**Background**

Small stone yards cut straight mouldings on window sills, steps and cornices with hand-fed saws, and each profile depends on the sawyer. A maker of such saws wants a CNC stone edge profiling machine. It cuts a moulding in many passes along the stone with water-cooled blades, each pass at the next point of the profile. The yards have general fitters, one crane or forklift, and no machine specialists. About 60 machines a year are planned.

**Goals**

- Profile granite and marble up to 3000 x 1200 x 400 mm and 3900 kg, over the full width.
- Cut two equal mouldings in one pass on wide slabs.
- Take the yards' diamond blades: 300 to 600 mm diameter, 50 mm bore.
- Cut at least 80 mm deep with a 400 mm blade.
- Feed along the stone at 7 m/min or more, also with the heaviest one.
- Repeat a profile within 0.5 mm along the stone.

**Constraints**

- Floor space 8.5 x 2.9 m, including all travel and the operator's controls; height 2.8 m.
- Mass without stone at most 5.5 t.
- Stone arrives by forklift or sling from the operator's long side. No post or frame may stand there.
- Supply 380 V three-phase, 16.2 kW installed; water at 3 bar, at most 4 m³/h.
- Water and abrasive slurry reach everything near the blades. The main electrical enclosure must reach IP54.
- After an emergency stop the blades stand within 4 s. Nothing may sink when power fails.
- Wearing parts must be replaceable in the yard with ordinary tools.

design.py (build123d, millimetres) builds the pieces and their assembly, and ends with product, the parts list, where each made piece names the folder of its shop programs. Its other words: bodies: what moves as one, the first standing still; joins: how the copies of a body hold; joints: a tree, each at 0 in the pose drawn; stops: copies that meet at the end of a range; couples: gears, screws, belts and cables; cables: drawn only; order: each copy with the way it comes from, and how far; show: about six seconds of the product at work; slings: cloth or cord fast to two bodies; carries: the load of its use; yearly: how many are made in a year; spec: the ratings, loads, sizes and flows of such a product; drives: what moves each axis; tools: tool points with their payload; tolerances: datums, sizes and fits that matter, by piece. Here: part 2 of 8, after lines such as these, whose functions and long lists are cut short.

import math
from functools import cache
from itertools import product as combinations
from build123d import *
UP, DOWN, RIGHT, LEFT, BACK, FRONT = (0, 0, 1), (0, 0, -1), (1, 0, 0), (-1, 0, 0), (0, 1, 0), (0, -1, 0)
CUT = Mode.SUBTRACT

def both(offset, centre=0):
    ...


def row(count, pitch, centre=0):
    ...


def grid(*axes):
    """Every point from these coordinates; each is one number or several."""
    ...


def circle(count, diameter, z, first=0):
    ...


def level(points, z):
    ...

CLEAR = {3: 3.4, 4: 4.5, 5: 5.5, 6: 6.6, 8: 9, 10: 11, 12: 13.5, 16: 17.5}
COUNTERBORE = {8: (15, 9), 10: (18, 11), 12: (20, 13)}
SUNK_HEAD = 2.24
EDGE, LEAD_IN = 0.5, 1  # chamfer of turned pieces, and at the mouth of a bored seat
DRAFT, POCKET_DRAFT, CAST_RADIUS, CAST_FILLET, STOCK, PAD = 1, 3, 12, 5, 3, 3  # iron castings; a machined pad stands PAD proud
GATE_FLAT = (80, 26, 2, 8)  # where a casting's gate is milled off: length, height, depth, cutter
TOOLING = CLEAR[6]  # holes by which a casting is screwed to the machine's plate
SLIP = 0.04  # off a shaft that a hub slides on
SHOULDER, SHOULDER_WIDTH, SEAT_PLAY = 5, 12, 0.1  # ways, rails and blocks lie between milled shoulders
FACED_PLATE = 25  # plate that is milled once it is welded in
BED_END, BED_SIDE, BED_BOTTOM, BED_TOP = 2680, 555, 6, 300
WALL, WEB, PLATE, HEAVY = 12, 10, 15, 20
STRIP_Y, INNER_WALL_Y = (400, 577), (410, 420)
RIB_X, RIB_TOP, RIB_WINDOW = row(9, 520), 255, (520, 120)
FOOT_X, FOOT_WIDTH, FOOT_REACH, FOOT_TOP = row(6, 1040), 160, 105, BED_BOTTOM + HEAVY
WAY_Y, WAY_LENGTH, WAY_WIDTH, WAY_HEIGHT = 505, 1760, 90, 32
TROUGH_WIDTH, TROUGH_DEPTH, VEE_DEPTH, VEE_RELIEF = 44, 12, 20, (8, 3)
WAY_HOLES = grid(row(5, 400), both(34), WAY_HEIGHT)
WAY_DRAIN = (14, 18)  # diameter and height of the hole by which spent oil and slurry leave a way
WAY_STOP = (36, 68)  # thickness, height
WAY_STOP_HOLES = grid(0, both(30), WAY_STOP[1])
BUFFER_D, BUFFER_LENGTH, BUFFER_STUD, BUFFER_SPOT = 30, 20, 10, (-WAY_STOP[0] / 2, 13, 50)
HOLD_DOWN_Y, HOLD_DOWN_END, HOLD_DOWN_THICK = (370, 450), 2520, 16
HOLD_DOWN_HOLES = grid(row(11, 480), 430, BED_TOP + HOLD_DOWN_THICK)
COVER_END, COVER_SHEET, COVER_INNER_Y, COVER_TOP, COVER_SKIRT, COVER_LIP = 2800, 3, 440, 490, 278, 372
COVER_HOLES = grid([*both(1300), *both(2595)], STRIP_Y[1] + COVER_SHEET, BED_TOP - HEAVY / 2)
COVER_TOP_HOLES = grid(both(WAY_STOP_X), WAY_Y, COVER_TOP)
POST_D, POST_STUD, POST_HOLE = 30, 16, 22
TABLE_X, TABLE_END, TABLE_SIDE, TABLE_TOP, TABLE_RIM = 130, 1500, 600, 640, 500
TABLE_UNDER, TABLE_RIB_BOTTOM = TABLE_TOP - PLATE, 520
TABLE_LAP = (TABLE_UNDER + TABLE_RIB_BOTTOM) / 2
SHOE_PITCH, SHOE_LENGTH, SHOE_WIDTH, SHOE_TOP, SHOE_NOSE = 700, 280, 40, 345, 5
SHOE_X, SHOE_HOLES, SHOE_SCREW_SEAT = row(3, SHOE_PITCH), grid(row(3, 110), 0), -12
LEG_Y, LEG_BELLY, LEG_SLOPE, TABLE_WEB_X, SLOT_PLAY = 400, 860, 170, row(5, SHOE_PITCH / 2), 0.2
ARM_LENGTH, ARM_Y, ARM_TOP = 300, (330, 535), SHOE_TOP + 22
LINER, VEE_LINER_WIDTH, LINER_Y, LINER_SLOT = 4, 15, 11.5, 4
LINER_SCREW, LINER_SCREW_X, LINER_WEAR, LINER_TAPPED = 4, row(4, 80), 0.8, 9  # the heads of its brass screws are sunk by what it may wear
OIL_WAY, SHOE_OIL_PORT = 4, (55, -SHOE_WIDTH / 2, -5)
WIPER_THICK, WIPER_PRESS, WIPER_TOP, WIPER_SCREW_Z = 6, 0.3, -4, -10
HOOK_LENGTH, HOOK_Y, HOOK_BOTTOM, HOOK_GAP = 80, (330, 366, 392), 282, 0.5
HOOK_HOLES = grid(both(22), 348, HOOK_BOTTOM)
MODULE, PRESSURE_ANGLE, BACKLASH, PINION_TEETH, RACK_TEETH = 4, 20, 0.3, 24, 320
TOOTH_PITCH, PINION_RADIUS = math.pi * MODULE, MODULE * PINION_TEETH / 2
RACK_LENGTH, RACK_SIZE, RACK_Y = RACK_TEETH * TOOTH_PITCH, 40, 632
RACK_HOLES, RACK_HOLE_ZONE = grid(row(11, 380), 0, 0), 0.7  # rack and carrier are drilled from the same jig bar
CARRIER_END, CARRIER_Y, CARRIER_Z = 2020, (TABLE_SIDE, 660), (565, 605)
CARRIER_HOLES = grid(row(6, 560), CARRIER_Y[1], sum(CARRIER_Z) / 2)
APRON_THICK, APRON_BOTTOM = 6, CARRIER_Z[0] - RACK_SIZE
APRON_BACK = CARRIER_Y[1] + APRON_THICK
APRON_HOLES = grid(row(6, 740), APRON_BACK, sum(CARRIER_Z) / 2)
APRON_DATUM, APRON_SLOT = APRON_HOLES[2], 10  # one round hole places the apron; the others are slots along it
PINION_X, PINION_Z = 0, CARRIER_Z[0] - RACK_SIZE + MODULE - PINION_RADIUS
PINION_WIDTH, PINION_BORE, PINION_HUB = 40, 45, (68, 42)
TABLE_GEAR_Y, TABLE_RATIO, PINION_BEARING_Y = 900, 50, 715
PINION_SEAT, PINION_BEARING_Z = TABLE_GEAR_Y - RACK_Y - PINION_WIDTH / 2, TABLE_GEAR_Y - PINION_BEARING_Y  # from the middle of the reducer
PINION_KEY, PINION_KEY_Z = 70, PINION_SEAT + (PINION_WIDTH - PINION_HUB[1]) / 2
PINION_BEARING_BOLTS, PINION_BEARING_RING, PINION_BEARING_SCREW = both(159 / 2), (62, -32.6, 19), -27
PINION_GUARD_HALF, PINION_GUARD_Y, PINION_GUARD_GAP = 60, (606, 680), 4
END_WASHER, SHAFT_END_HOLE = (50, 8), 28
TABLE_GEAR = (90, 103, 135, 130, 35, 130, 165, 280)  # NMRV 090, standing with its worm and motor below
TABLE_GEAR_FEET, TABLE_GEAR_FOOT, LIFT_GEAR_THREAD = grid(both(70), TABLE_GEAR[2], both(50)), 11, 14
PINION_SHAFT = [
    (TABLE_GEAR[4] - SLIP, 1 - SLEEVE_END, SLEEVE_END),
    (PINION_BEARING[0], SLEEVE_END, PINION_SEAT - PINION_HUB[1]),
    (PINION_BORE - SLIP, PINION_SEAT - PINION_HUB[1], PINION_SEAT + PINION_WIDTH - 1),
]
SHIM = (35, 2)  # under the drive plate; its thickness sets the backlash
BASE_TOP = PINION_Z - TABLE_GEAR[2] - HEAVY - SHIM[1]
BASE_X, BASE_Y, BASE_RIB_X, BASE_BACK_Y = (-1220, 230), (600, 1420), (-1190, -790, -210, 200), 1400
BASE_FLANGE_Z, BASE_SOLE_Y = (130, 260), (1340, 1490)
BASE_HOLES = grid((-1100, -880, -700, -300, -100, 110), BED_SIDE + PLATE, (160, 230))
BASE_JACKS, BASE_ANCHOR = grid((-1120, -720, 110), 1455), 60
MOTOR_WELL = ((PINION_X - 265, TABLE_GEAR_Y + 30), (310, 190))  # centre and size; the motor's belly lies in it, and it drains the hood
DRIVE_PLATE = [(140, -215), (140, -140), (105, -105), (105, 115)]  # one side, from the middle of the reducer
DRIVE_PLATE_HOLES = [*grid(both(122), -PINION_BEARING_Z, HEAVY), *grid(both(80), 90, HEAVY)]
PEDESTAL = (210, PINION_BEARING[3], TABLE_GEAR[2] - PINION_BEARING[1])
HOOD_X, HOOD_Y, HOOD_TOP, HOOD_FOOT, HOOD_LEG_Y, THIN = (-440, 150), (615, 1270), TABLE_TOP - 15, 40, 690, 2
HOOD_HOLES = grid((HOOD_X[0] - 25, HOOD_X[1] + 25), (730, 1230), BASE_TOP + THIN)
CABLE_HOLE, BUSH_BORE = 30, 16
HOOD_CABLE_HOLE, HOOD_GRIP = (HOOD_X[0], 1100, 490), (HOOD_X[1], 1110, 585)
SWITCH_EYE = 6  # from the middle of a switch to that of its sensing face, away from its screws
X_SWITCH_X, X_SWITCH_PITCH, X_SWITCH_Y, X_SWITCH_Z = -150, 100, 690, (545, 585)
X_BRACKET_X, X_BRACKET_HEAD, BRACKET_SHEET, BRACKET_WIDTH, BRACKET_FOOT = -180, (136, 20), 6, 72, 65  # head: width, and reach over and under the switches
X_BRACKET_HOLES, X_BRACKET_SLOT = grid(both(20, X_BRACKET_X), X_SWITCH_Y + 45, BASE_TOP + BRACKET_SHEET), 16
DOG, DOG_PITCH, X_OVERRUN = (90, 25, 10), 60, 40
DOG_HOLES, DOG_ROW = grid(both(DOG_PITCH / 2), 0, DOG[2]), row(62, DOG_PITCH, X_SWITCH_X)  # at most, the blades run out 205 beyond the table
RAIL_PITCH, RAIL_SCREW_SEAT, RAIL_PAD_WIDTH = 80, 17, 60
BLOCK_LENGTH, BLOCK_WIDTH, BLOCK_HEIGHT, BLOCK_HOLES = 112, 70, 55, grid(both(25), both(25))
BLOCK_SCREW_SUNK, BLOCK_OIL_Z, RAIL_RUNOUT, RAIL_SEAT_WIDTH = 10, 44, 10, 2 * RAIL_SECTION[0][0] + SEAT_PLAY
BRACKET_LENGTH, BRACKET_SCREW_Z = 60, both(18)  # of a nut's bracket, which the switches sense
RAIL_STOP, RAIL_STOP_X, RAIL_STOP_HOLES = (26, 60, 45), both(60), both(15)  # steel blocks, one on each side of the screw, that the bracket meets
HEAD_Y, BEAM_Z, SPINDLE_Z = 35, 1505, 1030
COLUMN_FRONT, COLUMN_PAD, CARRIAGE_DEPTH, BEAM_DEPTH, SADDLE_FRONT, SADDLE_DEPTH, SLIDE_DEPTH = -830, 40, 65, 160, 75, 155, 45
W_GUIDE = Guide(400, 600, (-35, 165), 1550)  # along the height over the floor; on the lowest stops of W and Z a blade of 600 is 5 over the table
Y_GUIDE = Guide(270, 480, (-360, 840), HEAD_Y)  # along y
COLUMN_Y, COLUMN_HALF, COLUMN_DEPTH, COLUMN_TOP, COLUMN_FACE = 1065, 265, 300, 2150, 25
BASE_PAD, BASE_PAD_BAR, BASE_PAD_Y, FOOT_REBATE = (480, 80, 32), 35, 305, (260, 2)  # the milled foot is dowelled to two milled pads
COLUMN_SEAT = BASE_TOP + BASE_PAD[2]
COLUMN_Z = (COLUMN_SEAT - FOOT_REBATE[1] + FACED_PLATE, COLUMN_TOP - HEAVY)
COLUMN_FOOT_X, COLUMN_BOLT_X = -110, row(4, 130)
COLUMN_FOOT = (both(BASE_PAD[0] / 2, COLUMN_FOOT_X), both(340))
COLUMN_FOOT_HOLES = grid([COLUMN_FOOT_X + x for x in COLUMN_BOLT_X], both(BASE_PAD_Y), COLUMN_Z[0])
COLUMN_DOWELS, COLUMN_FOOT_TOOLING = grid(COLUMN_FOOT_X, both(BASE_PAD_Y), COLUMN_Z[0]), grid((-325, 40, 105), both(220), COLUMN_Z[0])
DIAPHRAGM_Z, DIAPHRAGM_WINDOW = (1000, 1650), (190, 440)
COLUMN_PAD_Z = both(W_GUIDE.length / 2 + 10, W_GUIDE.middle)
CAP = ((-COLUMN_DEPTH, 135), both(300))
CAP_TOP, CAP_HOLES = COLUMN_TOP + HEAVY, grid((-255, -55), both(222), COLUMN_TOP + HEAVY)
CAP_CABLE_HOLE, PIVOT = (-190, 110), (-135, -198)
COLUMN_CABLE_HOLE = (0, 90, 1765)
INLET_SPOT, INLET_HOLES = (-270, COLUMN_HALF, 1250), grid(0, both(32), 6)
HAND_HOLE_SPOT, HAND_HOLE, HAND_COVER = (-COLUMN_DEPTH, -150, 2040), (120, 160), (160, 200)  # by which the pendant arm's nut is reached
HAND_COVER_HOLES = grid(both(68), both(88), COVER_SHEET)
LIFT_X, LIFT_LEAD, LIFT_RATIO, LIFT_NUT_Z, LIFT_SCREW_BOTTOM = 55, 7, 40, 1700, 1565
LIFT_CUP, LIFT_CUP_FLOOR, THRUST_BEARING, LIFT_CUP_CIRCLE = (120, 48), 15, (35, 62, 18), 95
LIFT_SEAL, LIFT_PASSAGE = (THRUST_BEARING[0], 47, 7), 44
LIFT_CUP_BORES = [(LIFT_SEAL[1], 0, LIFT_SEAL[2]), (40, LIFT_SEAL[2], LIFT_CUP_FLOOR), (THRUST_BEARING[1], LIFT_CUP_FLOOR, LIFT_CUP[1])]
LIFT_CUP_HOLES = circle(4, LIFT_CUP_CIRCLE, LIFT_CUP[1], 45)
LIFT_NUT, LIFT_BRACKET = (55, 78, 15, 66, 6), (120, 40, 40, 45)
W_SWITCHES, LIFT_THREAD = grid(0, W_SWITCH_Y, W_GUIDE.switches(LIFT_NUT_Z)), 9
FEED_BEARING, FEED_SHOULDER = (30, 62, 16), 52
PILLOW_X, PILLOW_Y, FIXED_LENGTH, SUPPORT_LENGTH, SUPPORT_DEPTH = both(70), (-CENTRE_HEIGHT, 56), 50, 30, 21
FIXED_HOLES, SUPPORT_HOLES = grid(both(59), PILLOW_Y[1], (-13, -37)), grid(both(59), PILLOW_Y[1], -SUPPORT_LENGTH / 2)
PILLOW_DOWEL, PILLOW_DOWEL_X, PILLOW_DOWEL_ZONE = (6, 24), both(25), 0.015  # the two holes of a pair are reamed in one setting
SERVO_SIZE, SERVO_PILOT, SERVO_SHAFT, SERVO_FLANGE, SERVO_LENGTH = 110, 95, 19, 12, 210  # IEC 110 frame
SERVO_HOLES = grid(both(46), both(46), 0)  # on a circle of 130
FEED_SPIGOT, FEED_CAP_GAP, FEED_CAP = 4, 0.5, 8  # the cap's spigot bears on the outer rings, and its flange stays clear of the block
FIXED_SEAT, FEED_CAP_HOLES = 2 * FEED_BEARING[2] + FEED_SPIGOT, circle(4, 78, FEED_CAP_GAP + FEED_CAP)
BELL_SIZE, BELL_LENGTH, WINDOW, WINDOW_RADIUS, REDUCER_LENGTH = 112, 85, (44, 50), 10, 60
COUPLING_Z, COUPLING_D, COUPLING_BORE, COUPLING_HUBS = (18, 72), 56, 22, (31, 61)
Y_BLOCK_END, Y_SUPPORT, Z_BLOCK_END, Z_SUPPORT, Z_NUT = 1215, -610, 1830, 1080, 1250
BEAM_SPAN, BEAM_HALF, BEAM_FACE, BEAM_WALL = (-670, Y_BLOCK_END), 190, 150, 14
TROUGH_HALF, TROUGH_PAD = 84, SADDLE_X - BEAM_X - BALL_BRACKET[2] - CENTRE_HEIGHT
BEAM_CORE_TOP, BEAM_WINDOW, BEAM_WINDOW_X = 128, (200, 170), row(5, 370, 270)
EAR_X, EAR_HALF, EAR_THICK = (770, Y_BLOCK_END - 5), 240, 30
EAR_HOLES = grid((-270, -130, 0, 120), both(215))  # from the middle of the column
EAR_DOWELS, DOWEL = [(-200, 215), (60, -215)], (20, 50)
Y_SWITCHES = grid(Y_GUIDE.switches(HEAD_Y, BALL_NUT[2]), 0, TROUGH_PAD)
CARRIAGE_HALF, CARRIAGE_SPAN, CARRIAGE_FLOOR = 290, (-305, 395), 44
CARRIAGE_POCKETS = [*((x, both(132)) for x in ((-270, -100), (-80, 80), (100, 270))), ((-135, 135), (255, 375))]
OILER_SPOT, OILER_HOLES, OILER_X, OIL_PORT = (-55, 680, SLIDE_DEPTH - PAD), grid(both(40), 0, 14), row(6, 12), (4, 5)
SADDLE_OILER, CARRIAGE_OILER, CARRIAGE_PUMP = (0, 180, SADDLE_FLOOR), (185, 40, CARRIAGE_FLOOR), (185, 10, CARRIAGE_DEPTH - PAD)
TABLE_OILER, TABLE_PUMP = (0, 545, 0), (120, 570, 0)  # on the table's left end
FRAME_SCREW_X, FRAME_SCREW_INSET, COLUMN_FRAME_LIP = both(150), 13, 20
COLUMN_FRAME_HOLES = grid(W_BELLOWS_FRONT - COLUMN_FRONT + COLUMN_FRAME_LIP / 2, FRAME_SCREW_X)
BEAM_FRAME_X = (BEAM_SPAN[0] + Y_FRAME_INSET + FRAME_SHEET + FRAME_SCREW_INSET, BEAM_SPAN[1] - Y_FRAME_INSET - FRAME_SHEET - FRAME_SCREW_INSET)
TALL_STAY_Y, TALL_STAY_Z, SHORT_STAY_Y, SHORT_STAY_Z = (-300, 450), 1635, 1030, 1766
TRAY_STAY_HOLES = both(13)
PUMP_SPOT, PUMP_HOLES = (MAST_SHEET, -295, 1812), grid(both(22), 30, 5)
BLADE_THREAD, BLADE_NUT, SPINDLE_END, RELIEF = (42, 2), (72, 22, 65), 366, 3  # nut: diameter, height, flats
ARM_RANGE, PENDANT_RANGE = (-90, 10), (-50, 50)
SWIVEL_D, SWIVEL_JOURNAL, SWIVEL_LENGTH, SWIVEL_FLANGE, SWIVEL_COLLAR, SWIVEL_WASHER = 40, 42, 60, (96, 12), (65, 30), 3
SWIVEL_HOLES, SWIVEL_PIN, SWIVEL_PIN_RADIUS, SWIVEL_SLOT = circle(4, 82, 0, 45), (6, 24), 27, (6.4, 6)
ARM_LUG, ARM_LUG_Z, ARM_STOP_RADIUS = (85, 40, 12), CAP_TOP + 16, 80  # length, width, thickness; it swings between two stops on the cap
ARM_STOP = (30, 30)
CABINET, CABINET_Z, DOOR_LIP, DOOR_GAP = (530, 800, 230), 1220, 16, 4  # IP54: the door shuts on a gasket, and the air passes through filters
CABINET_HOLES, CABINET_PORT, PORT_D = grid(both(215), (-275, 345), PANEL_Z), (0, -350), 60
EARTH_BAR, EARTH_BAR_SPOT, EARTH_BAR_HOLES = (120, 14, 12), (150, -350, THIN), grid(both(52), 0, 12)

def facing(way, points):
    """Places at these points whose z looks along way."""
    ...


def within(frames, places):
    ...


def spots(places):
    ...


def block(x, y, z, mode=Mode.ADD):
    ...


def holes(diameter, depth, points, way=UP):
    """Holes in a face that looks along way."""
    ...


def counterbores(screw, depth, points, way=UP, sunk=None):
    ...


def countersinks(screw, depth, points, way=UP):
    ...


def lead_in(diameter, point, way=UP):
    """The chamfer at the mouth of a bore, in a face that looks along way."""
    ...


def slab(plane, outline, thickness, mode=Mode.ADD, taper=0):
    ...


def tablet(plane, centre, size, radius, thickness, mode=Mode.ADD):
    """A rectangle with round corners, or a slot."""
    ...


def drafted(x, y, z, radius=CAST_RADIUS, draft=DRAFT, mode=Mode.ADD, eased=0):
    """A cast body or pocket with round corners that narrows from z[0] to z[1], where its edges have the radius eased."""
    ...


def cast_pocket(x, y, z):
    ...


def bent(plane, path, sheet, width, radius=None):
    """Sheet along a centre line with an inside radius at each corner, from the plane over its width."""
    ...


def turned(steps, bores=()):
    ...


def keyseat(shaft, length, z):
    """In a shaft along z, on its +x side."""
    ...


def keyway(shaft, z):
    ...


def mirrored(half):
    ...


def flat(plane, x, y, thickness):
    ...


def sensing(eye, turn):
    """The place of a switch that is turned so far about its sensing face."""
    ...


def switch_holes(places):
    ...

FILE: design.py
@cache
def make_way(vee):
    with BuildPart() as way:
        length = both(WAY_LENGTH / 2)
        block(length, both(WAY_WIDTH / 2), (0, WAY_HEIGHT))
        if vee:
            apex = WAY_HEIGHT - VEE_DEPTH
            slab(Plane.YZ.offset(length[0]), [(0, apex), (VEE_DEPTH, WAY_HEIGHT), (-VEE_DEPTH, WAY_HEIGHT)], WAY_LENGTH, CUT)
            block(length, both(VEE_RELIEF[0] / 2), (apex - VEE_RELIEF[1], WAY_HEIGHT), CUT)
        else:
            block(length, both(TROUGH_WIDTH / 2), (WAY_HEIGHT - TROUGH_DEPTH, WAY_HEIGHT), CUT)
        counterbores(8, WAY_HEIGHT, WAY_HOLES)
    return way.part


@cache
def make_way_stop():
    """Drains its way, and carries the table's buffer and the cover's post."""
    with BuildPart() as stop:
        thickness, height = WAY_STOP
        block(both(thickness / 2), both(WAY_WIDTH / 2), (0, height))
        holes(CLEAR[10], height, WAY_STOP_HOLES)
        holes(10, POST_STUD + 5, [(0, 0, height)])
        holes(8, BUFFER_STUD + 5, [BUFFER_SPOT], LEFT)
        holes(WAY_DRAIN[0], thickness, [(-thickness / 2, 0, WAY_DRAIN[1])], LEFT)
    return stop.part


def post_steps(length):
    return [(10, -POST_STUD, -RELIEF), (7.5, -RELIEF, 0), (POST_D, 0, length)]


@cache
def make_post(length, screw):
    with BuildPart() as post:
        turned(post_steps(length))
        holes(screw, POST_HOLE, [(0, 0, length)])
    return post.part


@cache
def make_hold_down_rail():
    with BuildPart() as rail:
        flat(Plane.XY.offset(BED_TOP), both(HOLD_DOWN_END), HOLD_DOWN_Y, HOLD_DOWN_THICK)
        countersinks(10, HOLD_DOWN_THICK, HOLD_DOWN_HOLES)
    return rail.part


@cache
def make_way_cover(side):
    """One half, toward this side of x. The halves are butt-welded and ground flush: the brake is shorter than the bed"""
    with BuildPart() as cover:
        outer, inner, top = STRIP_Y[1] + COVER_SHEET / 2, COVER_INNER_Y + COVER_SHEET / 2, COVER_TOP - COVER_SHEET / 2
        bent(Plane.YZ.offset(min(0, side * COVER_END)), [(outer, COVER_SKIRT), (outer, top), (inner, top), (inner, COVER_LIP)], COVER_SHEET, COVER_END)
        holes(CLEAR[8], COVER_SHEET, [p for p in COVER_HOLES if side * p[0] > 0], BACK)
        holes(CLEAR[8], COVER_SHEET, [p for p in COVER_TOP_HOLES if side * p[0] > 0])
    return cover.part


# ---- Table


@cache
def make_table_top():
    with BuildPart() as top:
        flat(Plane.XY.offset(TABLE_UNDER), both(TABLE_END), both(TABLE_SIDE), PLATE)
    return top.part


@cache
def make_table_side(for_rack=False):
    with BuildPart() as side:
        flat(Plane.XZ.offset(-TABLE_SIDE), both(TABLE_END), (TABLE_RIM, TABLE_UNDER), WEB)
        if for_rack:
            holes(10, WEB, [(x, TABLE_SIDE, z) for x, _, z in CARRIER_HOLES], BACK)
    return side.part


END_FACE = Pos(TABLE_END, 0, 0) * Location(Plane.YZ)


def oil_holes(pumps=(), oilers=()):
    """For the screws of pumps and distributors at these places."""
    return spots([*within(pumps, level(PUMP_HOLES, 0)), *within(oilers, level(OILER_HOLES, 0))])


@cache
def make_table_end(for_pump=False):
    with BuildPart() as end:
        flat(Plane.YZ.offset(TABLE_END - WEB), both(TABLE_SIDE - WEB), (TABLE_RIM, TABLE_UNDER), WEB)
        if for_pump:
            holes(5, WEB, oil_holes([END_FACE * Pos(TABLE_PUMP)], [END_FACE * Pos(TABLE_OILER)]), RIGHT)
    return end.part


@cache
def make_table_leg():
    with BuildPart() as leg:
        half = [(LEG_BELLY, ARM_TOP), (LEG_BELLY + LEG_SLOPE, TABLE_RIB_BOTTOM), (TABLE_END - WEB, TABLE_RIB_BOTTOM), (TABLE_END - WEB, TABLE_UNDER)]
        slab(Plane.XZ.offset(-LEG_Y - WALL / 2), mirrored(half), WALL)
        for x in TABLE_WEB_X:
            block(both(WEB / 2 + SLOT_PLAY, x), both(WALL, LEG_Y), (TABLE_LAP, TABLE_UNDER), CUT)
    return leg.part


@cache
def make_table_web():
    with BuildPart() as web:
        slot, face = both(WALL / 2 + SLOT_PLAY, LEG_Y), Plane.YZ.offset(-WEB / 2)
        half = [
            (slot[0], ARM_TOP), (slot[0], TABLE_LAP), (slot[1], TABLE_LAP), (slot[1], TABLE_RIB_BOTTOM), (TABLE_SIDE - WEB, TABLE_RIB_BOTTOM),
            (TABLE_SIDE - WEB, TABLE_UNDER)
        ]
        slab(face, mirrored(half), WEB)
        tablet(face, (0, (ARM_TOP + TABLE_UNDER) / 2), RIB_WINDOW, 40, WEB, CUT)
    return web.part


ARM_SEATS = [(both(ARM_LENGTH / 2), y, (ARM_TOP - FACED_PLATE, SHOE_TOP)) for y in (HOOK_Y[:2], both((SHOE_WIDTH + SEAT_PLAY) / 2, WAY_Y))]
ARM_TOOLING = grid(both(100), 445, ARM_TOP)


def table_arm_blank():
    with BuildPart() as blank:
        flat(Plane.XY.offset(ARM_TOP - FACED_PLATE), both(ARM_LENGTH / 2), ARM_Y, FACED_PLATE)
    return blank.part


@cache
def make_table_arm():
    """Reaches under the cover's lip to a shoe. The seats of all six are milled in line on the welded table"""
    with BuildPart() as arm:
        add(table_arm_blank())
        for seat in ARM_SEATS:
            block(*seat, CUT)
        holes(TOOLING, FACED_PLATE, ARM_TOOLING)
        holes(8, ARM_TOP - SHOE_TOP, [(x, WAY_Y, ARM_TOP) for x, _ in SHOE_HOLES])
        holes(10, ARM_TOP - SHOE_TOP, level(HOOK_HOLES, ARM_TOP))
    return arm.part


WAY_TOP = BED_TOP + WAY_HEIGHT - SHOE_TOP  # from the top of a shoe


def shoe_depth(vee):
    return (VEE_DEPTH - SHOE_NOSE - LINER * math.sqrt(2) if vee else TROUGH_DEPTH - LINER) - WAY_TOP


SHOE_OIL_HOLES, SHOE_OIL_CROSS = grid(SHOE_OIL_PORT[0], both(LINER_Y), 0), SHOE_WIDTH / 2 + LINER_Y + 2
WIPER_PLACES = [Location(Plane((x, 0, 0), across, out)) for x, across, out in zip(both(SHOE_LENGTH / 2), (FRONT, BACK), (LEFT, RIGHT))]


def liner_places(vee):
    """On the sole of a shoe, or on both its flanks."""
    if vee:
        return [Location((0, side * LINER_Y, LINER_Y - SHOE_NOSE - shoe_depth(vee)), (-135 * side, 0, 0)) for side in (-1, 1)]
    return facing(DOWN, [(0, 0, -shoe_depth(vee))])


def liner_holes(vee, z):
    return grid(LINER_SCREW_X, 0 if vee else both(LINER_Y), z)


@cache
def make_shoe(vee):
    with BuildPart() as shoe:
        depth, half = shoe_depth(vee), SHOE_WIDTH / 2
        nose = [(SHOE_NOSE, -depth), (half, half - SHOE_NOSE - depth)] if vee else [(half, -depth)]
        slab(Plane.YZ.offset(-SHOE_LENGTH / 2), mirrored([*nose, (half, 0)]), SHOE_LENGTH)
        counterbores(8, depth, level(SHOE_HOLES, -depth), DOWN, depth + SHOE_SCREW_SEAT)
        holes(OIL_WAY, SHOE_OIL_CROSS, [SHOE_OIL_PORT], FRONT)
        holes(OIL_WAY - 1, depth, SHOE_OIL_HOLES)  # the arm closes them at the top
        for x, way in zip(both(SHOE_LENGTH / 2), (LEFT, RIGHT)):
            holes(5, 14, [(x, 0, WIPER_SCREW_Z)], way)
        with Locations(*liner_places(vee)):
            holes(LINER_SCREW, LINER_TAPPED, liner_holes(vee, 0))
    return shoe.part


def liner_width(vee):
    return VEE_LINER_WIDTH if vee else SHOE_WIDTH


LINER_SINK = SUNK_HEAD * LINER_SCREW + 2 * LINER_WEAR


def liner_blank(vee):
    with BuildPart() as blank:
        flat(Plane.XY, both(SHOE_LENGTH / 2), both(liner_width(vee) / 2), LINER)
        tablet(Plane.XY, (SHOE_OIL_PORT[0], 0), (LINER_SLOT, liner_width(vee) - 6), LINER_SLOT / 2, LINER, CUT)
        if not vee:
            holes(COUNTERBORE[8][0], LINER, level(SHOE_HOLES, LINER))
    return blank.part


@cache
def make_liner(vee):
    """Its z = 0 lies on the shoe; the slot spreads the oil, and the chamfers lead it over the joints of the way"""
    with BuildPart() as liner:
        add(liner_blank(vee))
        chamfer(liner.faces().sort_by(Axis.Z)[-1].outer_wire().edges().filter_by(Axis.Y), LEAD_IN)
        with Locations(*liner_holes(vee, LINER)):
            CounterSinkHole(CLEAR[LINER_SCREW] / 2, LINER_SINK / 2, LINER, 90)
    return liner.part


@cache
def make_hook():
    """Runs under the hold-down rail"""
    with BuildPart() as hook:
        back, throat, toe = HOOK_Y
        top = BED_TOP - HOOK_GAP
        slab(
            Plane.YZ.offset(-HOOK_LENGTH / 2), [(back, HOOK_BOTTOM), (toe, HOOK_BOTTOM), (toe, top), (throat, top), (throat, SHOE_TOP), (back, SHOE_TOP)],
            HOOK_LENGTH
        )
        counterbores(10, SHOE_TOP - HOOK_BOTTOM, HOOK_HOLES, DOWN)
    return hook.part


RACK_SCREWS = [(x, RACK_Y, CARRIER_Z[1]) for x, _, _ in RACK_HOLES]


@cache
def make_rack_carrier():
    with BuildPart() as carrier:
        block(both(CARRIER_END), CARRIER_Y, CARRIER_Z)
        countersinks(8, CARRIER_Z[1] - CARRIER_Z[0], RACK_SCREWS)
        countersinks(10, CARRIER_Y[1] - CARRIER_Y[0], CARRIER_HOLES, BACK)
        holes(6, 16, [(x, CARRIER_Y[1], z) for x, _, z in APRON_HOLES], BACK)
    return carrier.part


@cache
def make_rack_apron():
    with BuildPart() as apron:
        flat(Plane.XZ.offset(-APRON_BACK), both(CARRIER_END), (APRON_BOTTOM, CARRIER_Z[1]), APRON_THICK)
        holes(CLEAR[6], APRON_THICK, [APRON_DATUM], BACK)
        for x, y, z in (hole for hole in APRON_HOLES if hole != APRON_DATUM):
            tablet(Plane.XZ.offset(-y), (x, z), (APRON_SLOT, CLEAR[6]), CLEAR[6] / 2, APRON_THICK, CUT)
        holes(5, APRON_THICK, grid(DOG_ROW, APRON_BACK, X_SWITCH_Z[0]), BACK)
    return apron.part


@cache
def make_dog(movable=True):
    with BuildPart() as dog:
        block(both(DOG[0] / 2), both(DOG[1] / 2), (0, DOG[2]))
        if movable:
            countersinks(5, DOG[2], DOG_HOLES)
    return dog.part


@cache
def make_rack():
    with BuildPart() as rack:
        slope, pitch_line = math.tan(math.radians(PRESSURE_ANGLE)), MODULE - RACK_SIZE
        gap = [(TOOTH_PITCH / 4 - rise * slope, pitch_line + rise) for rise in (-MODULE, 1.25 * MODULE)]
        teeth = [(x + u, z) for x in row(RACK_TEETH, TOOTH_PITCH) for u, z in mirrored(gap)[::-1]]
        start, end = both(RACK_LENGTH / 2)
        slab(Plane.XZ.offset(-RACK_SIZE / 2), [(start, 0), (start, -RACK_SIZE), *teeth, (end, -RACK_SIZE), (end, 0)], RACK_SIZE)
        holes(8, 20, RACK_HOLES)
    return rack.part


PINION_BLANK = [(PINION_HUB[0], -PINION_HUB[1], 0), (2 * (PINION_RADIUS + MODULE), 0, PINION_WIDTH)]
PINION_SPAN = (-PINION_HUB[1], PINION_WIDTH)


@cache
def make_pinion():
    pressure = math.radians(PRESSURE_ANGLE)
    base, root, tip = PINION_RADIUS * math.cos(pressure), PINION_RADIUS - 1.25 * MODULE, PINION_RADIUS + MODULE
    involute = lambda r: math.tan(math.acos(base / r)) - math.acos(base / r)
    half_gap = lambda r: (TOOTH_PITCH / 2 + BACKLASH) / (2 * PINION_RADIUS) - involute(PINION_RADIUS) + involute(max(r, base))
    point = lambda r, side: (r * math.cos(half_gap(r)), side * r * math.sin(half_gap(r)))
    radii = [base + (tip + 1 - base) * k / 6 for k in range(7)]
    with BuildSketch() as gap:
        with BuildLine():
            for side in (1, -1):
                Spline(*(point(r, side) for r in radii))
            FilletPolyline(point(base, 1), point(root, 1), point(root, -1), point(base, -1), radius=0.45 * MODULE)
            Line(point(radii[-1], 1), point(radii[-1], -1))
        make_face()
    with BuildPart() as pinion:
        turned(PINION_BLANK, [(PINION_BORE, *PINION_SPAN)])
        with BuildSketch():
            with PolarLocations(0, PINION_TEETH, 180 / PINION_TEETH):
                add(gap.sketch)
        extrude(amount=PINION_WIDTH, mode=CUT)
        keyway(PINION_BORE, PINION_SPAN)
        holes(8, PINION_HUB[0] / 2, [(-PINION_HUB[0] / 2, 0, -PINION_HUB[1] / 2)], LEFT)
    return pinion.part


PINION_SHAFT_KEYS = [(TABLE_GEAR[4], PINION_KEY, 0), (PINION_BORE, PINION_KEY, PINION_KEY_Z)]


@cache
def make_pinion_shaft():
    with BuildPart() as shaft:
        turned(PINION_SHAFT)
        for seat in PINION_SHAFT_KEYS:
            keyseat(*seat)
        holes(10, SHAFT_END_HOLE, [(0, 0, PINION_SHAFT[0][1])], DOWN)
    return shaft.part


@cache
def make_end_washer():
    with BuildPart() as washer:
        turned([(END_WASHER[0], 0, END_WASHER[1])])
        countersinks(10, END_WASHER[1], [(0, 0, END_WASHER[1])])
    return washer.part


# ---- Side base and hood

DRIVE_PLATE_SPOT = (PINION_X, TABLE_GEAR_Y, BASE_TOP + SHIM[1])
DRIVE_PLATE_SCREWS = [(x, z, 0) for x, _, z in TABLE_GEAR_FEET]
X_SWITCH_PLACES = [sensing(eye, 0) for eye in facing(FRONT, grid(row(2, X_SWITCH_PITCH, X_SWITCH_X), X_SWITCH_Y, X_SWITCH_Z))]


@cache
def make_base_top():
    with BuildPart() as top:
        flat(Plane.XY.offset(BASE_TOP - HEAVY), BASE_X, BASE_Y, HEAVY)
        tablet(Plane.XY.offset(BASE_TOP - HEAVY), *MOTOR_WELL, 20, HEAVY, CUT)
        holes(12, HEAVY, [(PINION_X + x, TABLE_GEAR_Y + y, BASE_TOP) for x, y, _ in DRIVE_PLATE_HOLES])
        holes(6, HEAVY, level([*HOOD_HOLES, *X_BRACKET_HOLES], BASE_TOP))
    return top.part


@cache
def make_base_pad():
    """Both are faced level on the welded base"""
    with BuildPart() as pad:
        length, width, height = BASE_PAD
        block(both(length / 2), both(width / 2), (0, height))
        holes(16, height, grid(COLUMN_BOLT_X, 0, height))
        holes(DOWEL[0], height, [(0, 0, height)])
    return pad.part


@cache
def make_base_rib():
    with BuildPart() as rib:
        face, front, top = Plane.YZ.offset(-PLATE / 2), BED_SIDE + PLATE, BASE_TOP - HEAVY
        slab(
            face, [(front, FOOT_TOP), (BASE_BACK_Y, FOOT_TOP), (BASE_BACK_Y, top), (BASE_Y[0], top), (BASE_Y[0], BASE_FLANGE_Z[1]), (front, BASE_FLANGE_Z[1])],
            PLATE
        )
        tablet(face, ((front + BASE_BACK_Y) / 2, (FOOT_TOP + top) / 2), RIB_WINDOW, 40, PLATE, CUT)
    return rib.part


@cache
def make_base_flange():
    with BuildPart() as flange:
        flat(Plane.XZ.offset(-BED_SIDE - PLATE), BASE_X, BASE_FLANGE_Z, PLATE)
        holes(CLEAR[12], PLATE, BASE_HOLES, BACK)
    return flange.part


@cache
def make_base_back():
    with BuildPart() as back:
        flat(Plane.XZ.offset(-BASE_BACK_Y - WALL), BASE_X, (BASE_FLANGE_Z[1], BASE_TOP - HEAVY), WALL)
    return back.part


@cache
def make_base_sole():
    with BuildPart() as sole:
        flat(Plane.XY.offset(BED_BOTTOM), BASE_X, BASE_SOLE_Y, HEAVY)
        holes(20, HEAVY, level(BASE_JACKS, FOOT_TOP))
        holes(CLEAR[16], HEAVY, [(x + BASE_ANCHOR, y, FOOT_TOP) for x, y in BASE_JACKS])
    return sole.part


@cache
def make_drive_plate():
    with BuildPart() as plate:
        slab(Plane.XY, mirrored(DRIVE_PLATE), HEAVY)
        holes(CLEAR[12], HEAVY, DRIVE_PLATE_HOLES)
        holes(16, HEAVY, grid(PINION_BEARING_BOLTS, -PINION_BEARING_Z, HEAVY))
        countersinks(12, HEAVY, DRIVE_PLATE_SCREWS, DOWN)
    return plate.part


@cache
def make_pedestal():
    """Brings the pinion's bearing to the height of the reducer's shaft"""
    with BuildPart() as pedestal:
        length, width, height = PEDESTAL
        block(both(length / 2), both(width / 2), (0, height))
        holes(CLEAR[16], height, grid(PINION_BEARING_BOLTS, 0, height))
    return pedestal.part


@cache
def make_pinion_guard():
    """Stands round the pinion, close under the rack, and is open toward its bearing"""
    with BuildPart() as guard:
        (left, right), (front, back) = both(PINION_GUARD_HALF, PINION_X), PINION_GUARD_Y
        top, bend = APRON_BOTTOM - PINION_GUARD_GAP, 2 * COVER_SHEET
        bent(Plane.XY.offset(BASE_TOP), [(left, back), (left, front), (right, front), (right, back)], COVER_SHEET, top - BASE_TOP)
        block((left + bend, right - bend), both(COVER_SHEET / 2, front), (top, CARRIER_Z[0] - PINION_GUARD_GAP))
    return guard.part


@cache
def make_hood():
    with BuildPart() as hood:
        left, right, top, foot = HOOD_X[0] + THIN / 2, HOOD_X[1] - THIN / 2, HOOD_TOP - THIN / 2, BASE_TOP + THIN / 2
        bent(
            Plane.XZ.offset(-HOOD_Y[1]), [(left - HOOD_FOOT, foot), (left, foot), (left, top), (right, top), (right, foot), (right + HOOD_FOOT, foot)], THIN,
            HOOD_Y[1] - HOOD_Y[0]
        )
        for x in HOOD_X:
            block(both(HOOD_FOOT + THIN, x), (HOOD_Y[0], HOOD_LEG_Y), (BASE_TOP, HOOD_TOP), CUT)  # the rack passes here
        holes(CLEAR[6], THIN, HOOD_HOLES)
        holes(CABLE_HOLE, THIN, [HOOD_CABLE_HOLE], LEFT)
        tablet(Plane.YZ.offset(HOOD_GRIP[0] - THIN), HOOD_GRIP[1:], (110, 20), 10, THIN, CUT)
    return hood.part


@cache
def make_hood_back():
    with BuildPart() as back:
        face = Plane.XZ.offset(-HOOD_Y[1] - THIN)
        flat(face, HOOD_X, (BASE_TOP, HOOD_TOP), THIN)
        for z in row(5, 20, 520):
            tablet(face, (HOOD_X[0] + 130, z), (160, 8), 4, THIN, CUT)  # vents
    return back.part


@cache
def make_switch_bracket():
    with BuildPart() as bracket:
        y, z = X_SWITCH_Y + BRACKET_SHEET / 2, BASE_TOP + BRACKET_SHEET / 2
        width, reach = X_BRACKET_HEAD
        neck, top = X_SWITCH_Z[0] - reach, X_SWITCH_Z[1] + reach
        bent(Plane.YZ.offset(X_BRACKET_X - BRACKET_WIDTH / 2), [(y, neck), (y, z), (y + BRACKET_FOOT, z)], BRACKET_SHEET, BRACKET_WIDTH)
        block(both(width / 2, X_SWITCH_X - SWITCH_EYE), both(BRACKET_SHEET / 2, y), (neck, top))
        for hole in X_BRACKET_HOLES:  # slots, to set the switches' gap
            tablet(Plane.XY.offset(BASE_TOP), hole[:2], (CLEAR[6], X_BRACKET_SLOT), CLEAR[6] / 2, BRACKET_SHEET, CUT)
        holes(3, BRACKET_SHEET, switch_holes(X_SWITCH_PLACES), FRONT)
    return bracket.part


# ---- Column

W_SWITCH_PLACES = [sensing(eye, turn) for eye, turn in zip(facing(RIGHT, W_SWITCHES), (0, 180))]
INLET_PLACE = facing(BACK, [INLET_SPOT])
EARTH_SCREWS = spots(within([Pos(EARTH_BAR_SPOT)], EARTH_BAR_HOLES))
ARM_STOP_ANGLE = (ARM_RANGE[1] - ARM_RANGE[0]) / 2 + math.degrees(math.asin((ARM_LUG[1] + ARM_STOP[0]) / 2 / ARM_STOP_RADIUS))
ARM_STOPS = spots(within([Location((*PIVOT, CAP_TOP), (0, 0, turn)) for turn in both(ARM_STOP_ANGLE)], [(0, ARM_STOP_RADIUS, 0)]))
COLUMN_INSIDE = ((WEB - COLUMN_DEPTH, -COLUMN_FACE), both(COLUMN_HALF - WALL))
FOOT_REBATES = [(COLUMN_FOOT[0], (side * FOOT_REBATE[0], side * COLUMN_FOOT[1][1]), (COLUMN_SEAT - FOOT_REBATE[1], COLUMN_SEAT)) for side in (-1, 1)]
HAND_HOLE_PLACE = facing(LEFT, [HAND_HOLE_SPOT])


def column_foot_blank():
    with BuildPart() as blank:
        underside = Plane.XY.offset(COLUMN_Z[0] - FACED_PLATE)
        flat(underside, *COLUMN_FOOT, FACED_PLATE)
        tablet(underside, (sum(COLUMN_INSIDE[0]) / 2, 0), DIAPHRAGM_WINDOW, 40, FACED_PLATE, CUT)
    return blank.part

@cache
def make_column_foot():
    with BuildPart() as foot:
        add(column_foot_blank())
        for rebate in FOOT_REBATES:
            block(*rebate, CUT)
        holes(CLEAR[16], FACED_PLATE, COLUMN_FOOT_HOLES)
        holes(DOWEL[0], FACED_PLATE, COLUMN_DOWELS)
        holes(TOOLING, FACED_PLATE, COLUMN_FOOT_TOOLING)
        holes(5, 14, level(COLUMN_FRAME_HOLES, COLUMN_Z[0]))
    return foot.part


@cache
def make_column_face():
    with BuildPart() as face:
        flat(Plane.YZ.offset(-COLUMN_FACE), both(COLUMN_HALF), COLUMN_Z, COLUMN_FACE)
        holes(3, 12, switch_holes(W_SWITCH_PLACES), RIGHT)
        holes(12, COLUMN_FACE, grid(0, RAIL_STOP_X, W_GUIDE.stop_holes(LIFT_NUT_Z)), RIGHT)
        holes(CABLE_HOLE, COLUMN_FACE, [COLUMN_CABLE_HOLE], RIGHT)
    return face.part


@cache
def make_column_side(for_inlet=False):
    with BuildPart() as side:
        top = COLUMN_HALF if for_inlet else WALL - COLUMN_HALF
        flat(Plane.XZ.offset(-top), COLUMN_INSIDE[0], COLUMN_Z, WALL)
        if for_inlet:
            holes(6, WALL, spots(within(INLET_PLACE, level(INLET_HOLES, 0))), BACK)
    return side.part


@cache
def make_column_back():
    with BuildPart() as back:
        flat(Plane.YZ.offset(-COLUMN_DEPTH), both(COLUMN_HALF), COLUMN_Z, WEB)
        holes(10, WEB, [(-COLUMN_DEPTH, -x, CABINET_Z + y) for x, y, _ in CABINET_HOLES], LEFT)
        holes(6, WEB, [(-COLUMN_DEPTH, -x, CABINET_Z + y) for x, y, _ in EARTH_SCREWS], LEFT)
        holes(PORT_D, WEB, [(-COLUMN_DEPTH, -CABINET_PORT[0], CABINET_Z + CABINET_PORT[1])], LEFT)
        tablet(Plane(HAND_HOLE_PLACE[0]).offset(-WEB), (0, 0), HAND_HOLE, 30, WEB, CUT)
        holes(6, WEB, spots(within(HAND_HOLE_PLACE, level(HAND_COVER_HOLES, 0))), LEFT)
    return back.part


@cache
def make_hand_cover():
    with BuildPart() as cover:
        tablet(Plane.XY, (0, 0), HAND_COVER, 10, COVER_SHEET)
        holes(CLEAR[6], COVER_SHEET, HAND_COVER_HOLES)
    return cover.part


@cache
def make_diaphragm():
    with BuildPart() as diaphragm:
        flat(Plane.XY, *COLUMN_INSIDE, WEB)
        tablet(Plane.XY, (sum(COLUMN_INSIDE[0]) / 2, 0), DIAPHRAGM_WINDOW, 40, WEB, CUT)
    return diaphragm.part


@cache
def make_column_head():
    with BuildPart() as head:
        flat(Plane.XY.offset(COLUMN_Z[1]), (-COLUMN_DEPTH, 0), both(COLUMN_HALF), HEAVY)
        holes(12, HEAVY, level(CAP_HOLES, COLUMN_TOP))
        holes(SWIVEL_FLANGE[0] + 4, HEAVY, level([PIVOT], COLUMN_TOP))
        holes(CABLE_HOLE, HEAVY, level([CAP_CABLE_HOLE], COLUMN_TOP))
    return head.part


RAIL_SEAT = ((COLUMN_PAD, COLUMN_PAD + SHOULDER), both(RAIL_SEAT_WIDTH / 2), COLUMN_PAD_Z)


@cache
def make_rail_pad():
    with BuildPart() as pad:
        block((0, COLUMN_PAD + SHOULDER), both(RAIL_PAD_WIDTH / 2), COLUMN_PAD_Z)
        block(*RAIL_SEAT, CUT)
        holes(8, 20, grid(COLUMN_PAD, 0, W_GUIDE.tapped), RIGHT)
    return pad.part


@cache
def make_column_cap():
    with BuildPart() as cap:
        flat(Plane.XY.offset(COLUMN_TOP), *CAP, HEAVY)
        holes(CLEAR[12], HEAVY, CAP_HOLES)
        holes(LIFT_PASSAGE, HEAVY, [(LIFT_X, 0, CAP_TOP)])
        countersinks(8, HEAVY, [(LIFT_X + x, y, COLUMN_TOP) for x, y, _ in LIFT_CUP_HOLES], DOWN)
        holes(SWIVEL_COLLAR[0] + 2, HEAVY, level([PIVOT], CAP_TOP))
        holes(10, HEAVY, ARM_STOPS)
        holes(5, 14, level(COLUMN_FRAME_HOLES, COLUMN_TOP), DOWN)
        holes(CLEAR[6], HEAVY, [(PIVOT[0] + x, PIVOT[1] + y, CAP_TOP) for x, y, _ in SWIVEL_HOLES])
        holes(CABLE_HOLE, HEAVY, level([CAP_CABLE_HOLE], CAP_TOP))
    return cap.part


@cache
def make_lift_cup():
    with BuildPart() as cup:
        turned([(LIFT_CUP[0], 0, LIFT_CUP[1])], LIFT_CUP_BORES)
        holes(CLEAR[8], LIFT_CUP[1], LIFT_CUP_HOLES)
    return cup.part


# ---- Feed drives


def nut_holes(nut):
    return circle(4, nut[3], -BRACKET_LENGTH / 2, 45)


def bracket_holes(bracket):
    return grid(both(bracket[3]), bracket[2], BRACKET_SCREW_Z)


@cache
def make_nut_bracket(nut, bracket):
    with BuildPart() as part:
        width, below, above, _ = bracket
        block(both(width / 2), (-below, above), both(BRACKET_LENGTH / 2))
        holes(nut[0], BRACKET_LENGTH, [(0, 0, BRACKET_LENGTH / 2)])
        lead_in(nut[0], (0, 0, -BRACKET_LENGTH / 2), DOWN)
        holes(nut[4], 22, nut_holes(nut), DOWN)
        holes(10, 22, bracket_holes(bracket), BACK)
    return part.part


def pillow_dowels(length):
    return grid(PILLOW_DOWEL_X, PILLOW_Y[0], -length / 2)


def pillow_holes(block_end, support):
    """Across and along the screw: the screws of both its bearing blocks, and their dowels."""
    sets = ((FIXED_HOLES, SUPPORT_HOLES), (pillow_dowels(FIXED_LENGTH), pillow_dowels(SUPPORT_LENGTH)))
    return [[(x, end + z) for end, points in zip((block_end, support), pair) for x, _, z in points] for pair in sets]


@cache
def make_fixed_block():
    with BuildPart() as part:
        block(PILLOW_X, PILLOW_Y, (-FIXED_LENGTH, 0))
        holes(FEED_SHOULDER, FIXED_LENGTH, [(0, 0, 0)])
        holes(FEED_BEARING[1], FIXED_SEAT, [(0, 0, 0)])
        lead_in(FEED_BEARING[1], (0, 0, 0))
        holes(PILLOW_DOWEL[0], PILLOW_DOWEL[1] / 2 + 3, pillow_dowels(FIXED_LENGTH), FRONT)
        holes(6, 16, level(FEED_CAP_HOLES, 0))
        holes(CLEAR[8], FIXED_LENGTH, SERVO_HOLES)
        holes(CLEAR[10], PILLOW_Y[1] - PILLOW_Y[0], FIXED_HOLES, BACK)
    return part.part


@cache
def make_support_block():
    with BuildPart() as part:
        block(PILLOW_X, PILLOW_Y, (-SUPPORT_LENGTH, 0))
        holes(FEED_SHOULDER, SUPPORT_LENGTH, [(0, 0, 0)])
        holes(FEED_BEARING[1], SUPPORT_DEPTH, [(0, 0, 0)])
        lead_in(FEED_BEARING[1], (0, 0, 0))
        holes(PILLOW_DOWEL[0], PILLOW_DOWEL[1] / 2 + 3, pillow_dowels(SUPPORT_LENGTH), FRONT)
        holes(CLEAR[10], PILLOW_Y[1] - PILLOW_Y[0], SUPPORT_HOLES, BACK)
    return part.part


FEED_CAP_STEPS = [(FEED_BEARING[1] - SLIP, -FEED_SPIGOT, FEED_CAP_GAP), (SERVO_PILOT - SLIP, FEED_CAP_GAP, FEED_CAP_GAP + FEED_CAP)]
FEED_CAP_BORES = [(FEED_SHOULDER, -FEED_SPIGOT, FEED_CAP_GAP + FEED_CAP)]


@cache
def make_feed_cap():
    """Clamps the bearings, and centres the bell on their seat"""
    with BuildPart() as cap:
        turned(FEED_CAP_STEPS, FEED_CAP_BORES)
        holes(CLEAR[6], FEED_CAP, FEED_CAP_HOLES)
    return cap.part


@cache
def make_bell():
    with BuildPart() as bell:
        block(both(BELL_SIZE / 2), both(BELL_SIZE / 2), (0, BELL_LENGTH))
        holes(SERVO_PILOT, BELL_LENGTH, [(0, 0, BELL_LENGTH)])
        lead_in(SERVO_PILOT, (0, 0, BELL_LENGTH))
        lead_in(SERVO_PILOT, (0, 0, 0), DOWN)
        holes(CLEAR[8], BELL_LENGTH, level(SERVO_HOLES, BELL_LENGTH))
        tablet(Plane.YZ, (0, sum(COUPLING_HUBS) / 2), WINDOW, WINDOW_RADIUS, BELL_SIZE, CUT)
    return bell.part


RAIL_STOP_SCREWS = grid(0, RAIL_STOP_HOLES, RAIL_STOP[2])


@cache
def make_rail_stop():
    with BuildPart() as stop:
        width, length, height = RAIL_STOP
        block(both(width / 2), both(length / 2), (0, height))
        counterbores(12, height, RAIL_STOP_SCREWS)
    return stop.part


# ---- Castings. Each comes from its casting function, and has its holes drilled.


def block_screws(centres, z):
    return [(x + u, y + v, z) for x, y in centres for u, v in BLOCK_HOLES]


def pads(areas, root, face, stock):
    """Faces that are machined to z = face."""
    for x, y in areas:
        drafted(x, y, (root, face + math.copysign(stock, face - root)), 5, 0 if abs(face - root) <= PAD + 1 and not stock else DRAFT)


def gate_flat(spot, out, way):
    """From the parting at spot, along way; out is the side that the runner left by."""
    length, height, depth, cutter = GATE_FLAT
    with BuildSketch(Plane(spot, x_dir=out, z_dir=way)) as flat:
        with Locations((cutter / 2 - depth, 0)):
            SlotCenterToCenter(length, cutter, rotation=90)
    extrude(flat.sketch, height, dir=way, mode=CUT)


CARRIAGE_GATE, CARRIAGE_TOOLING = (0, CARRIAGE_SPAN[0], CARRIAGE_DEPTH - PAD), grid(both(185), both(80), CARRIAGE_DEPTH - PAD)
CARRIAGE_BLOCKS = grid(W_GUIDE.lines, [z - BEAM_Z for z in W_GUIDE.blocks])
CARRIAGE_NUT_SCREWS = [(x, LIFT_NUT_Z - BEAM_Z + z, CARRIAGE_DEPTH) for x, _, z in bracket_holes(LIFT_BRACKET)]
NUT_SEAT_Y = (LIFT_NUT_Z - BEAM_Z - BRACKET_LENGTH / 2 - 5, LIFT_NUT_Z - BEAM_Z + BRACKET_LENGTH / 2)
CARRIAGE_BACK_PADS = [
    *((both(BLOCK_WIDTH / 2 + SHOULDER_WIDTH, x), both(BLOCK_LENGTH / 2 + 5, y)) for x, y in CARRIAGE_BLOCKS),
    (both(65), (NUT_SEAT_Y[0], NUT_SEAT_Y[1] + SHOULDER_WIDTH)),
]
CARRIAGE_SEATS = [
    *((both((BLOCK_WIDTH + SEAT_PLAY) / 2, x), both(BLOCK_LENGTH / 2 + 6, y)) for x, y in CARRIAGE_BLOCKS),
    (both(66), (NUT_SEAT_Y[0] - 1, NUT_SEAT_Y[1])),  # the carriage rests on the nut's bracket by this shoulder
]
CARRIAGE_FRONT_PADS = [((4 - CARRIAGE_HALF, EAR_X[1] - COLUMN_Y + 5), y) for y in ((-EAR_HALF - 5, -150), (150, EAR_HALF + 2))]
CARRIAGE_FRAME_HOLES = grid(FRAME_SCREW_X, (CARRIAGE_SPAN[0] + FRAME_SCREW_INSET, CARRIAGE_SPAN[1] - FRAME_SCREW_INSET), CARRIAGE_DEPTH - PAD)
CARRIAGE_OILER_PLACE = Pos(CARRIAGE_OILER) * Rot(180, 0, 0)
CARRIAGE_DOWELS = level(EAR_DOWELS, CARRIAGE_DEPTH)


def carriage_casting(stock=0):
    with BuildPart() as casting:
        parting = CARRIAGE_DEPTH - PAD
        drafted(both(CARRIAGE_HALF), CARRIAGE_SPAN, (parting, PAD))
        for x, y in CARRIAGE_POCKETS:
            cast_pocket(x, y, (PAD, CARRIAGE_FLOOR))
        pads(CARRIAGE_BACK_PADS, PAD, -SHOULDER, stock)
        pads(CARRIAGE_FRONT_PADS, parting, CARRIAGE_DEPTH, stock)
    return casting.part


@cache
def make_carriage():
    with BuildPart() as carriage:
        add(carriage_casting())
        gate_flat(CARRIAGE_GATE, FRONT, DOWN)
        for x, y in CARRIAGE_SEATS:
            block(x, y, (-SHOULDER, 0), CUT)
        holes(TOOLING, CARRIAGE_DEPTH, CARRIAGE_TOOLING)
        counterbores(8, CARRIAGE_DEPTH, block_screws(CARRIAGE_BLOCKS, CARRIAGE_DEPTH), sunk=BLOCK_SCREW_SUNK)
        counterbores(10, CARRIAGE_DEPTH, CARRIAGE_NUT_SCREWS)
        holes(16, 36, level(EAR_HOLES, CARRIAGE_DEPTH))
        holes(DOWEL[0], DOWEL[1] - EAR_THICK + 10, CARRIAGE_DOWELS)
        holes(5, 12, CARRIAGE_FRAME_HOLES)
        holes(5, 14, oil_holes(pumps=[Pos(CARRIAGE_PUMP)]))
        holes(5, 12, oil_holes(oilers=[CARRIAGE_OILER_PLACE]), DOWN)
        holes(
            8, CARRIAGE_DEPTH - PAD - CARRIAGE_FLOOR, grid([SHORT_STAY_Y - COLUMN_Y + x for x in TRAY_STAY_HOLES], SHORT_STAY_Z - BEAM_Z, CARRIAGE_DEPTH - PAD)
        )
    return carriage.part


BEAM_GATE, BEAM_TOOLING = (BEAM_SPAN[1], 0, PAD), grid(BEAM_WINDOW_X[::2], both(50), TROUGH_PAD - PAD)
BEAM_RAIL_X = both(Y_GUIDE.length / 2 + 10, Y_GUIDE.middle)
BEAM_RAIL_PADS = [(BEAM_RAIL_X, both(RAIL_PAD_WIDTH / 2, y)) for y in Y_GUIDE.lines]
BEAM_RAIL_SEATS = [((BEAM_RAIL_X[0] - 1, BEAM_RAIL_X[1] + 1), both(RAIL_SEAT_WIDTH / 2, y)) for y in Y_GUIDE.lines]
BEAM_FRAME_PADS = [(both(16, x), both(RAIL_PAD_WIDTH / 2, y)) for x in BEAM_FRAME_X for y in Y_GUIDE.lines]
Y_SWITCH_PLACES = [sensing(Pos(eye), 180) for eye in Y_SWITCHES]
BEAM_TROUGH_PADS = [
    *((x, both(PILLOW_X[1] + 1)) for x in ((Y_BLOCK_END - FIXED_LENGTH - 4, Y_BLOCK_END - 3), (Y_SUPPORT - SUPPORT_LENGTH - 2, Y_SUPPORT + 2))),
    *((both(20, x), both(15)) for x, _, _ in spots(Y_SWITCH_PLACES)),
    *((both(RAIL_STOP[1] / 2 + 2, x), both(RAIL_STOP[0] / 2 + 1, y)) for x in Y_GUIDE.stops(HEAD_Y) for y in RAIL_STOP_X),
]
BEAM_BACK_PADS = [(EAR_X, y) for y in ((2 - EAR_HALF, -150), (150, EAR_HALF - 2))]
BEAM_EAR_HOLES = [(COLUMN_Y + x, y, EAR_THICK) for x, y in EAR_HOLES]
BEAM_DOWELS = [(COLUMN_Y + x, y, EAR_THICK) for x, y in EAR_DOWELS]
BEAM_RISERS = grid(row(2, 11 * RAIL_PITCH, Y_GUIDE.middle), Y_GUIDE.lines, BEAM_DEPTH + SHOULDER + STOCK)
BEAM_CHILLS = grid(row(5, 90, sum(EAR_X) / 2), [sum(y) / 2 for _, y in BEAM_BACK_PADS], -STOCK)


def beam_window(x, depth):
    """From the beam's back inward; with a negative depth, the print of the core."""
    with BuildPart() as window:
        drafted(both(BEAM_WINDOW[0] / 2, x), both(BEAM_WINDOW[1] / 2), (PAD, PAD + depth), 40, POCKET_DRAFT)
    return window.part


def beam_core():
    """The hollow of the beam, and the windows in its back that carry the core."""
    with BuildPart() as core:
        length, floor = (BEAM_SPAN[0] + BEAM_WALL + 2, BEAM_SPAN[1] - BEAM_WALL - 2), TROUGH_PAD - PAD - 22
        drafted(length, both(BEAM_HALF - BEAM_WALL), (PAD + BEAM_WALL, BEAM_CORE_TOP), eased=CAST_FILLET)
        cast_pocket((length[0] - 40, length[1] + 40), both(TROUGH_HALF + BEAM_WALL + 3), (BEAM_CORE_TOP, floor))
        for x in BEAM_WINDOW_X:
            add(beam_window(x, BEAM_WALL))
    return core.part


def beam_casting(stock=0):
    """Solid."""
    with BuildPart() as casting:
        drafted(BEAM_SPAN, both(BEAM_HALF), (PAD, BEAM_FACE))
        drafted((EAR_X[0] - 2, EAR_X[1] + 2), both(EAR_HALF), (PAD, EAR_THICK))
        cast_pocket((BEAM_SPAN[0] + BEAM_WALL + 2, BEAM_SPAN[1] + 40), both(TROUGH_HALF), (BEAM_FACE, TROUGH_PAD - PAD))
        pads(BEAM_RAIL_PADS, BEAM_FACE, BEAM_DEPTH + SHOULDER, stock)
        pads(BEAM_FRAME_PADS, BEAM_FACE, BEAM_DEPTH, stock)
        pads(BEAM_TROUGH_PADS, TROUGH_PAD - PAD, TROUGH_PAD, stock)
        pads(BEAM_BACK_PADS, PAD, 0, stock)
    return casting.part
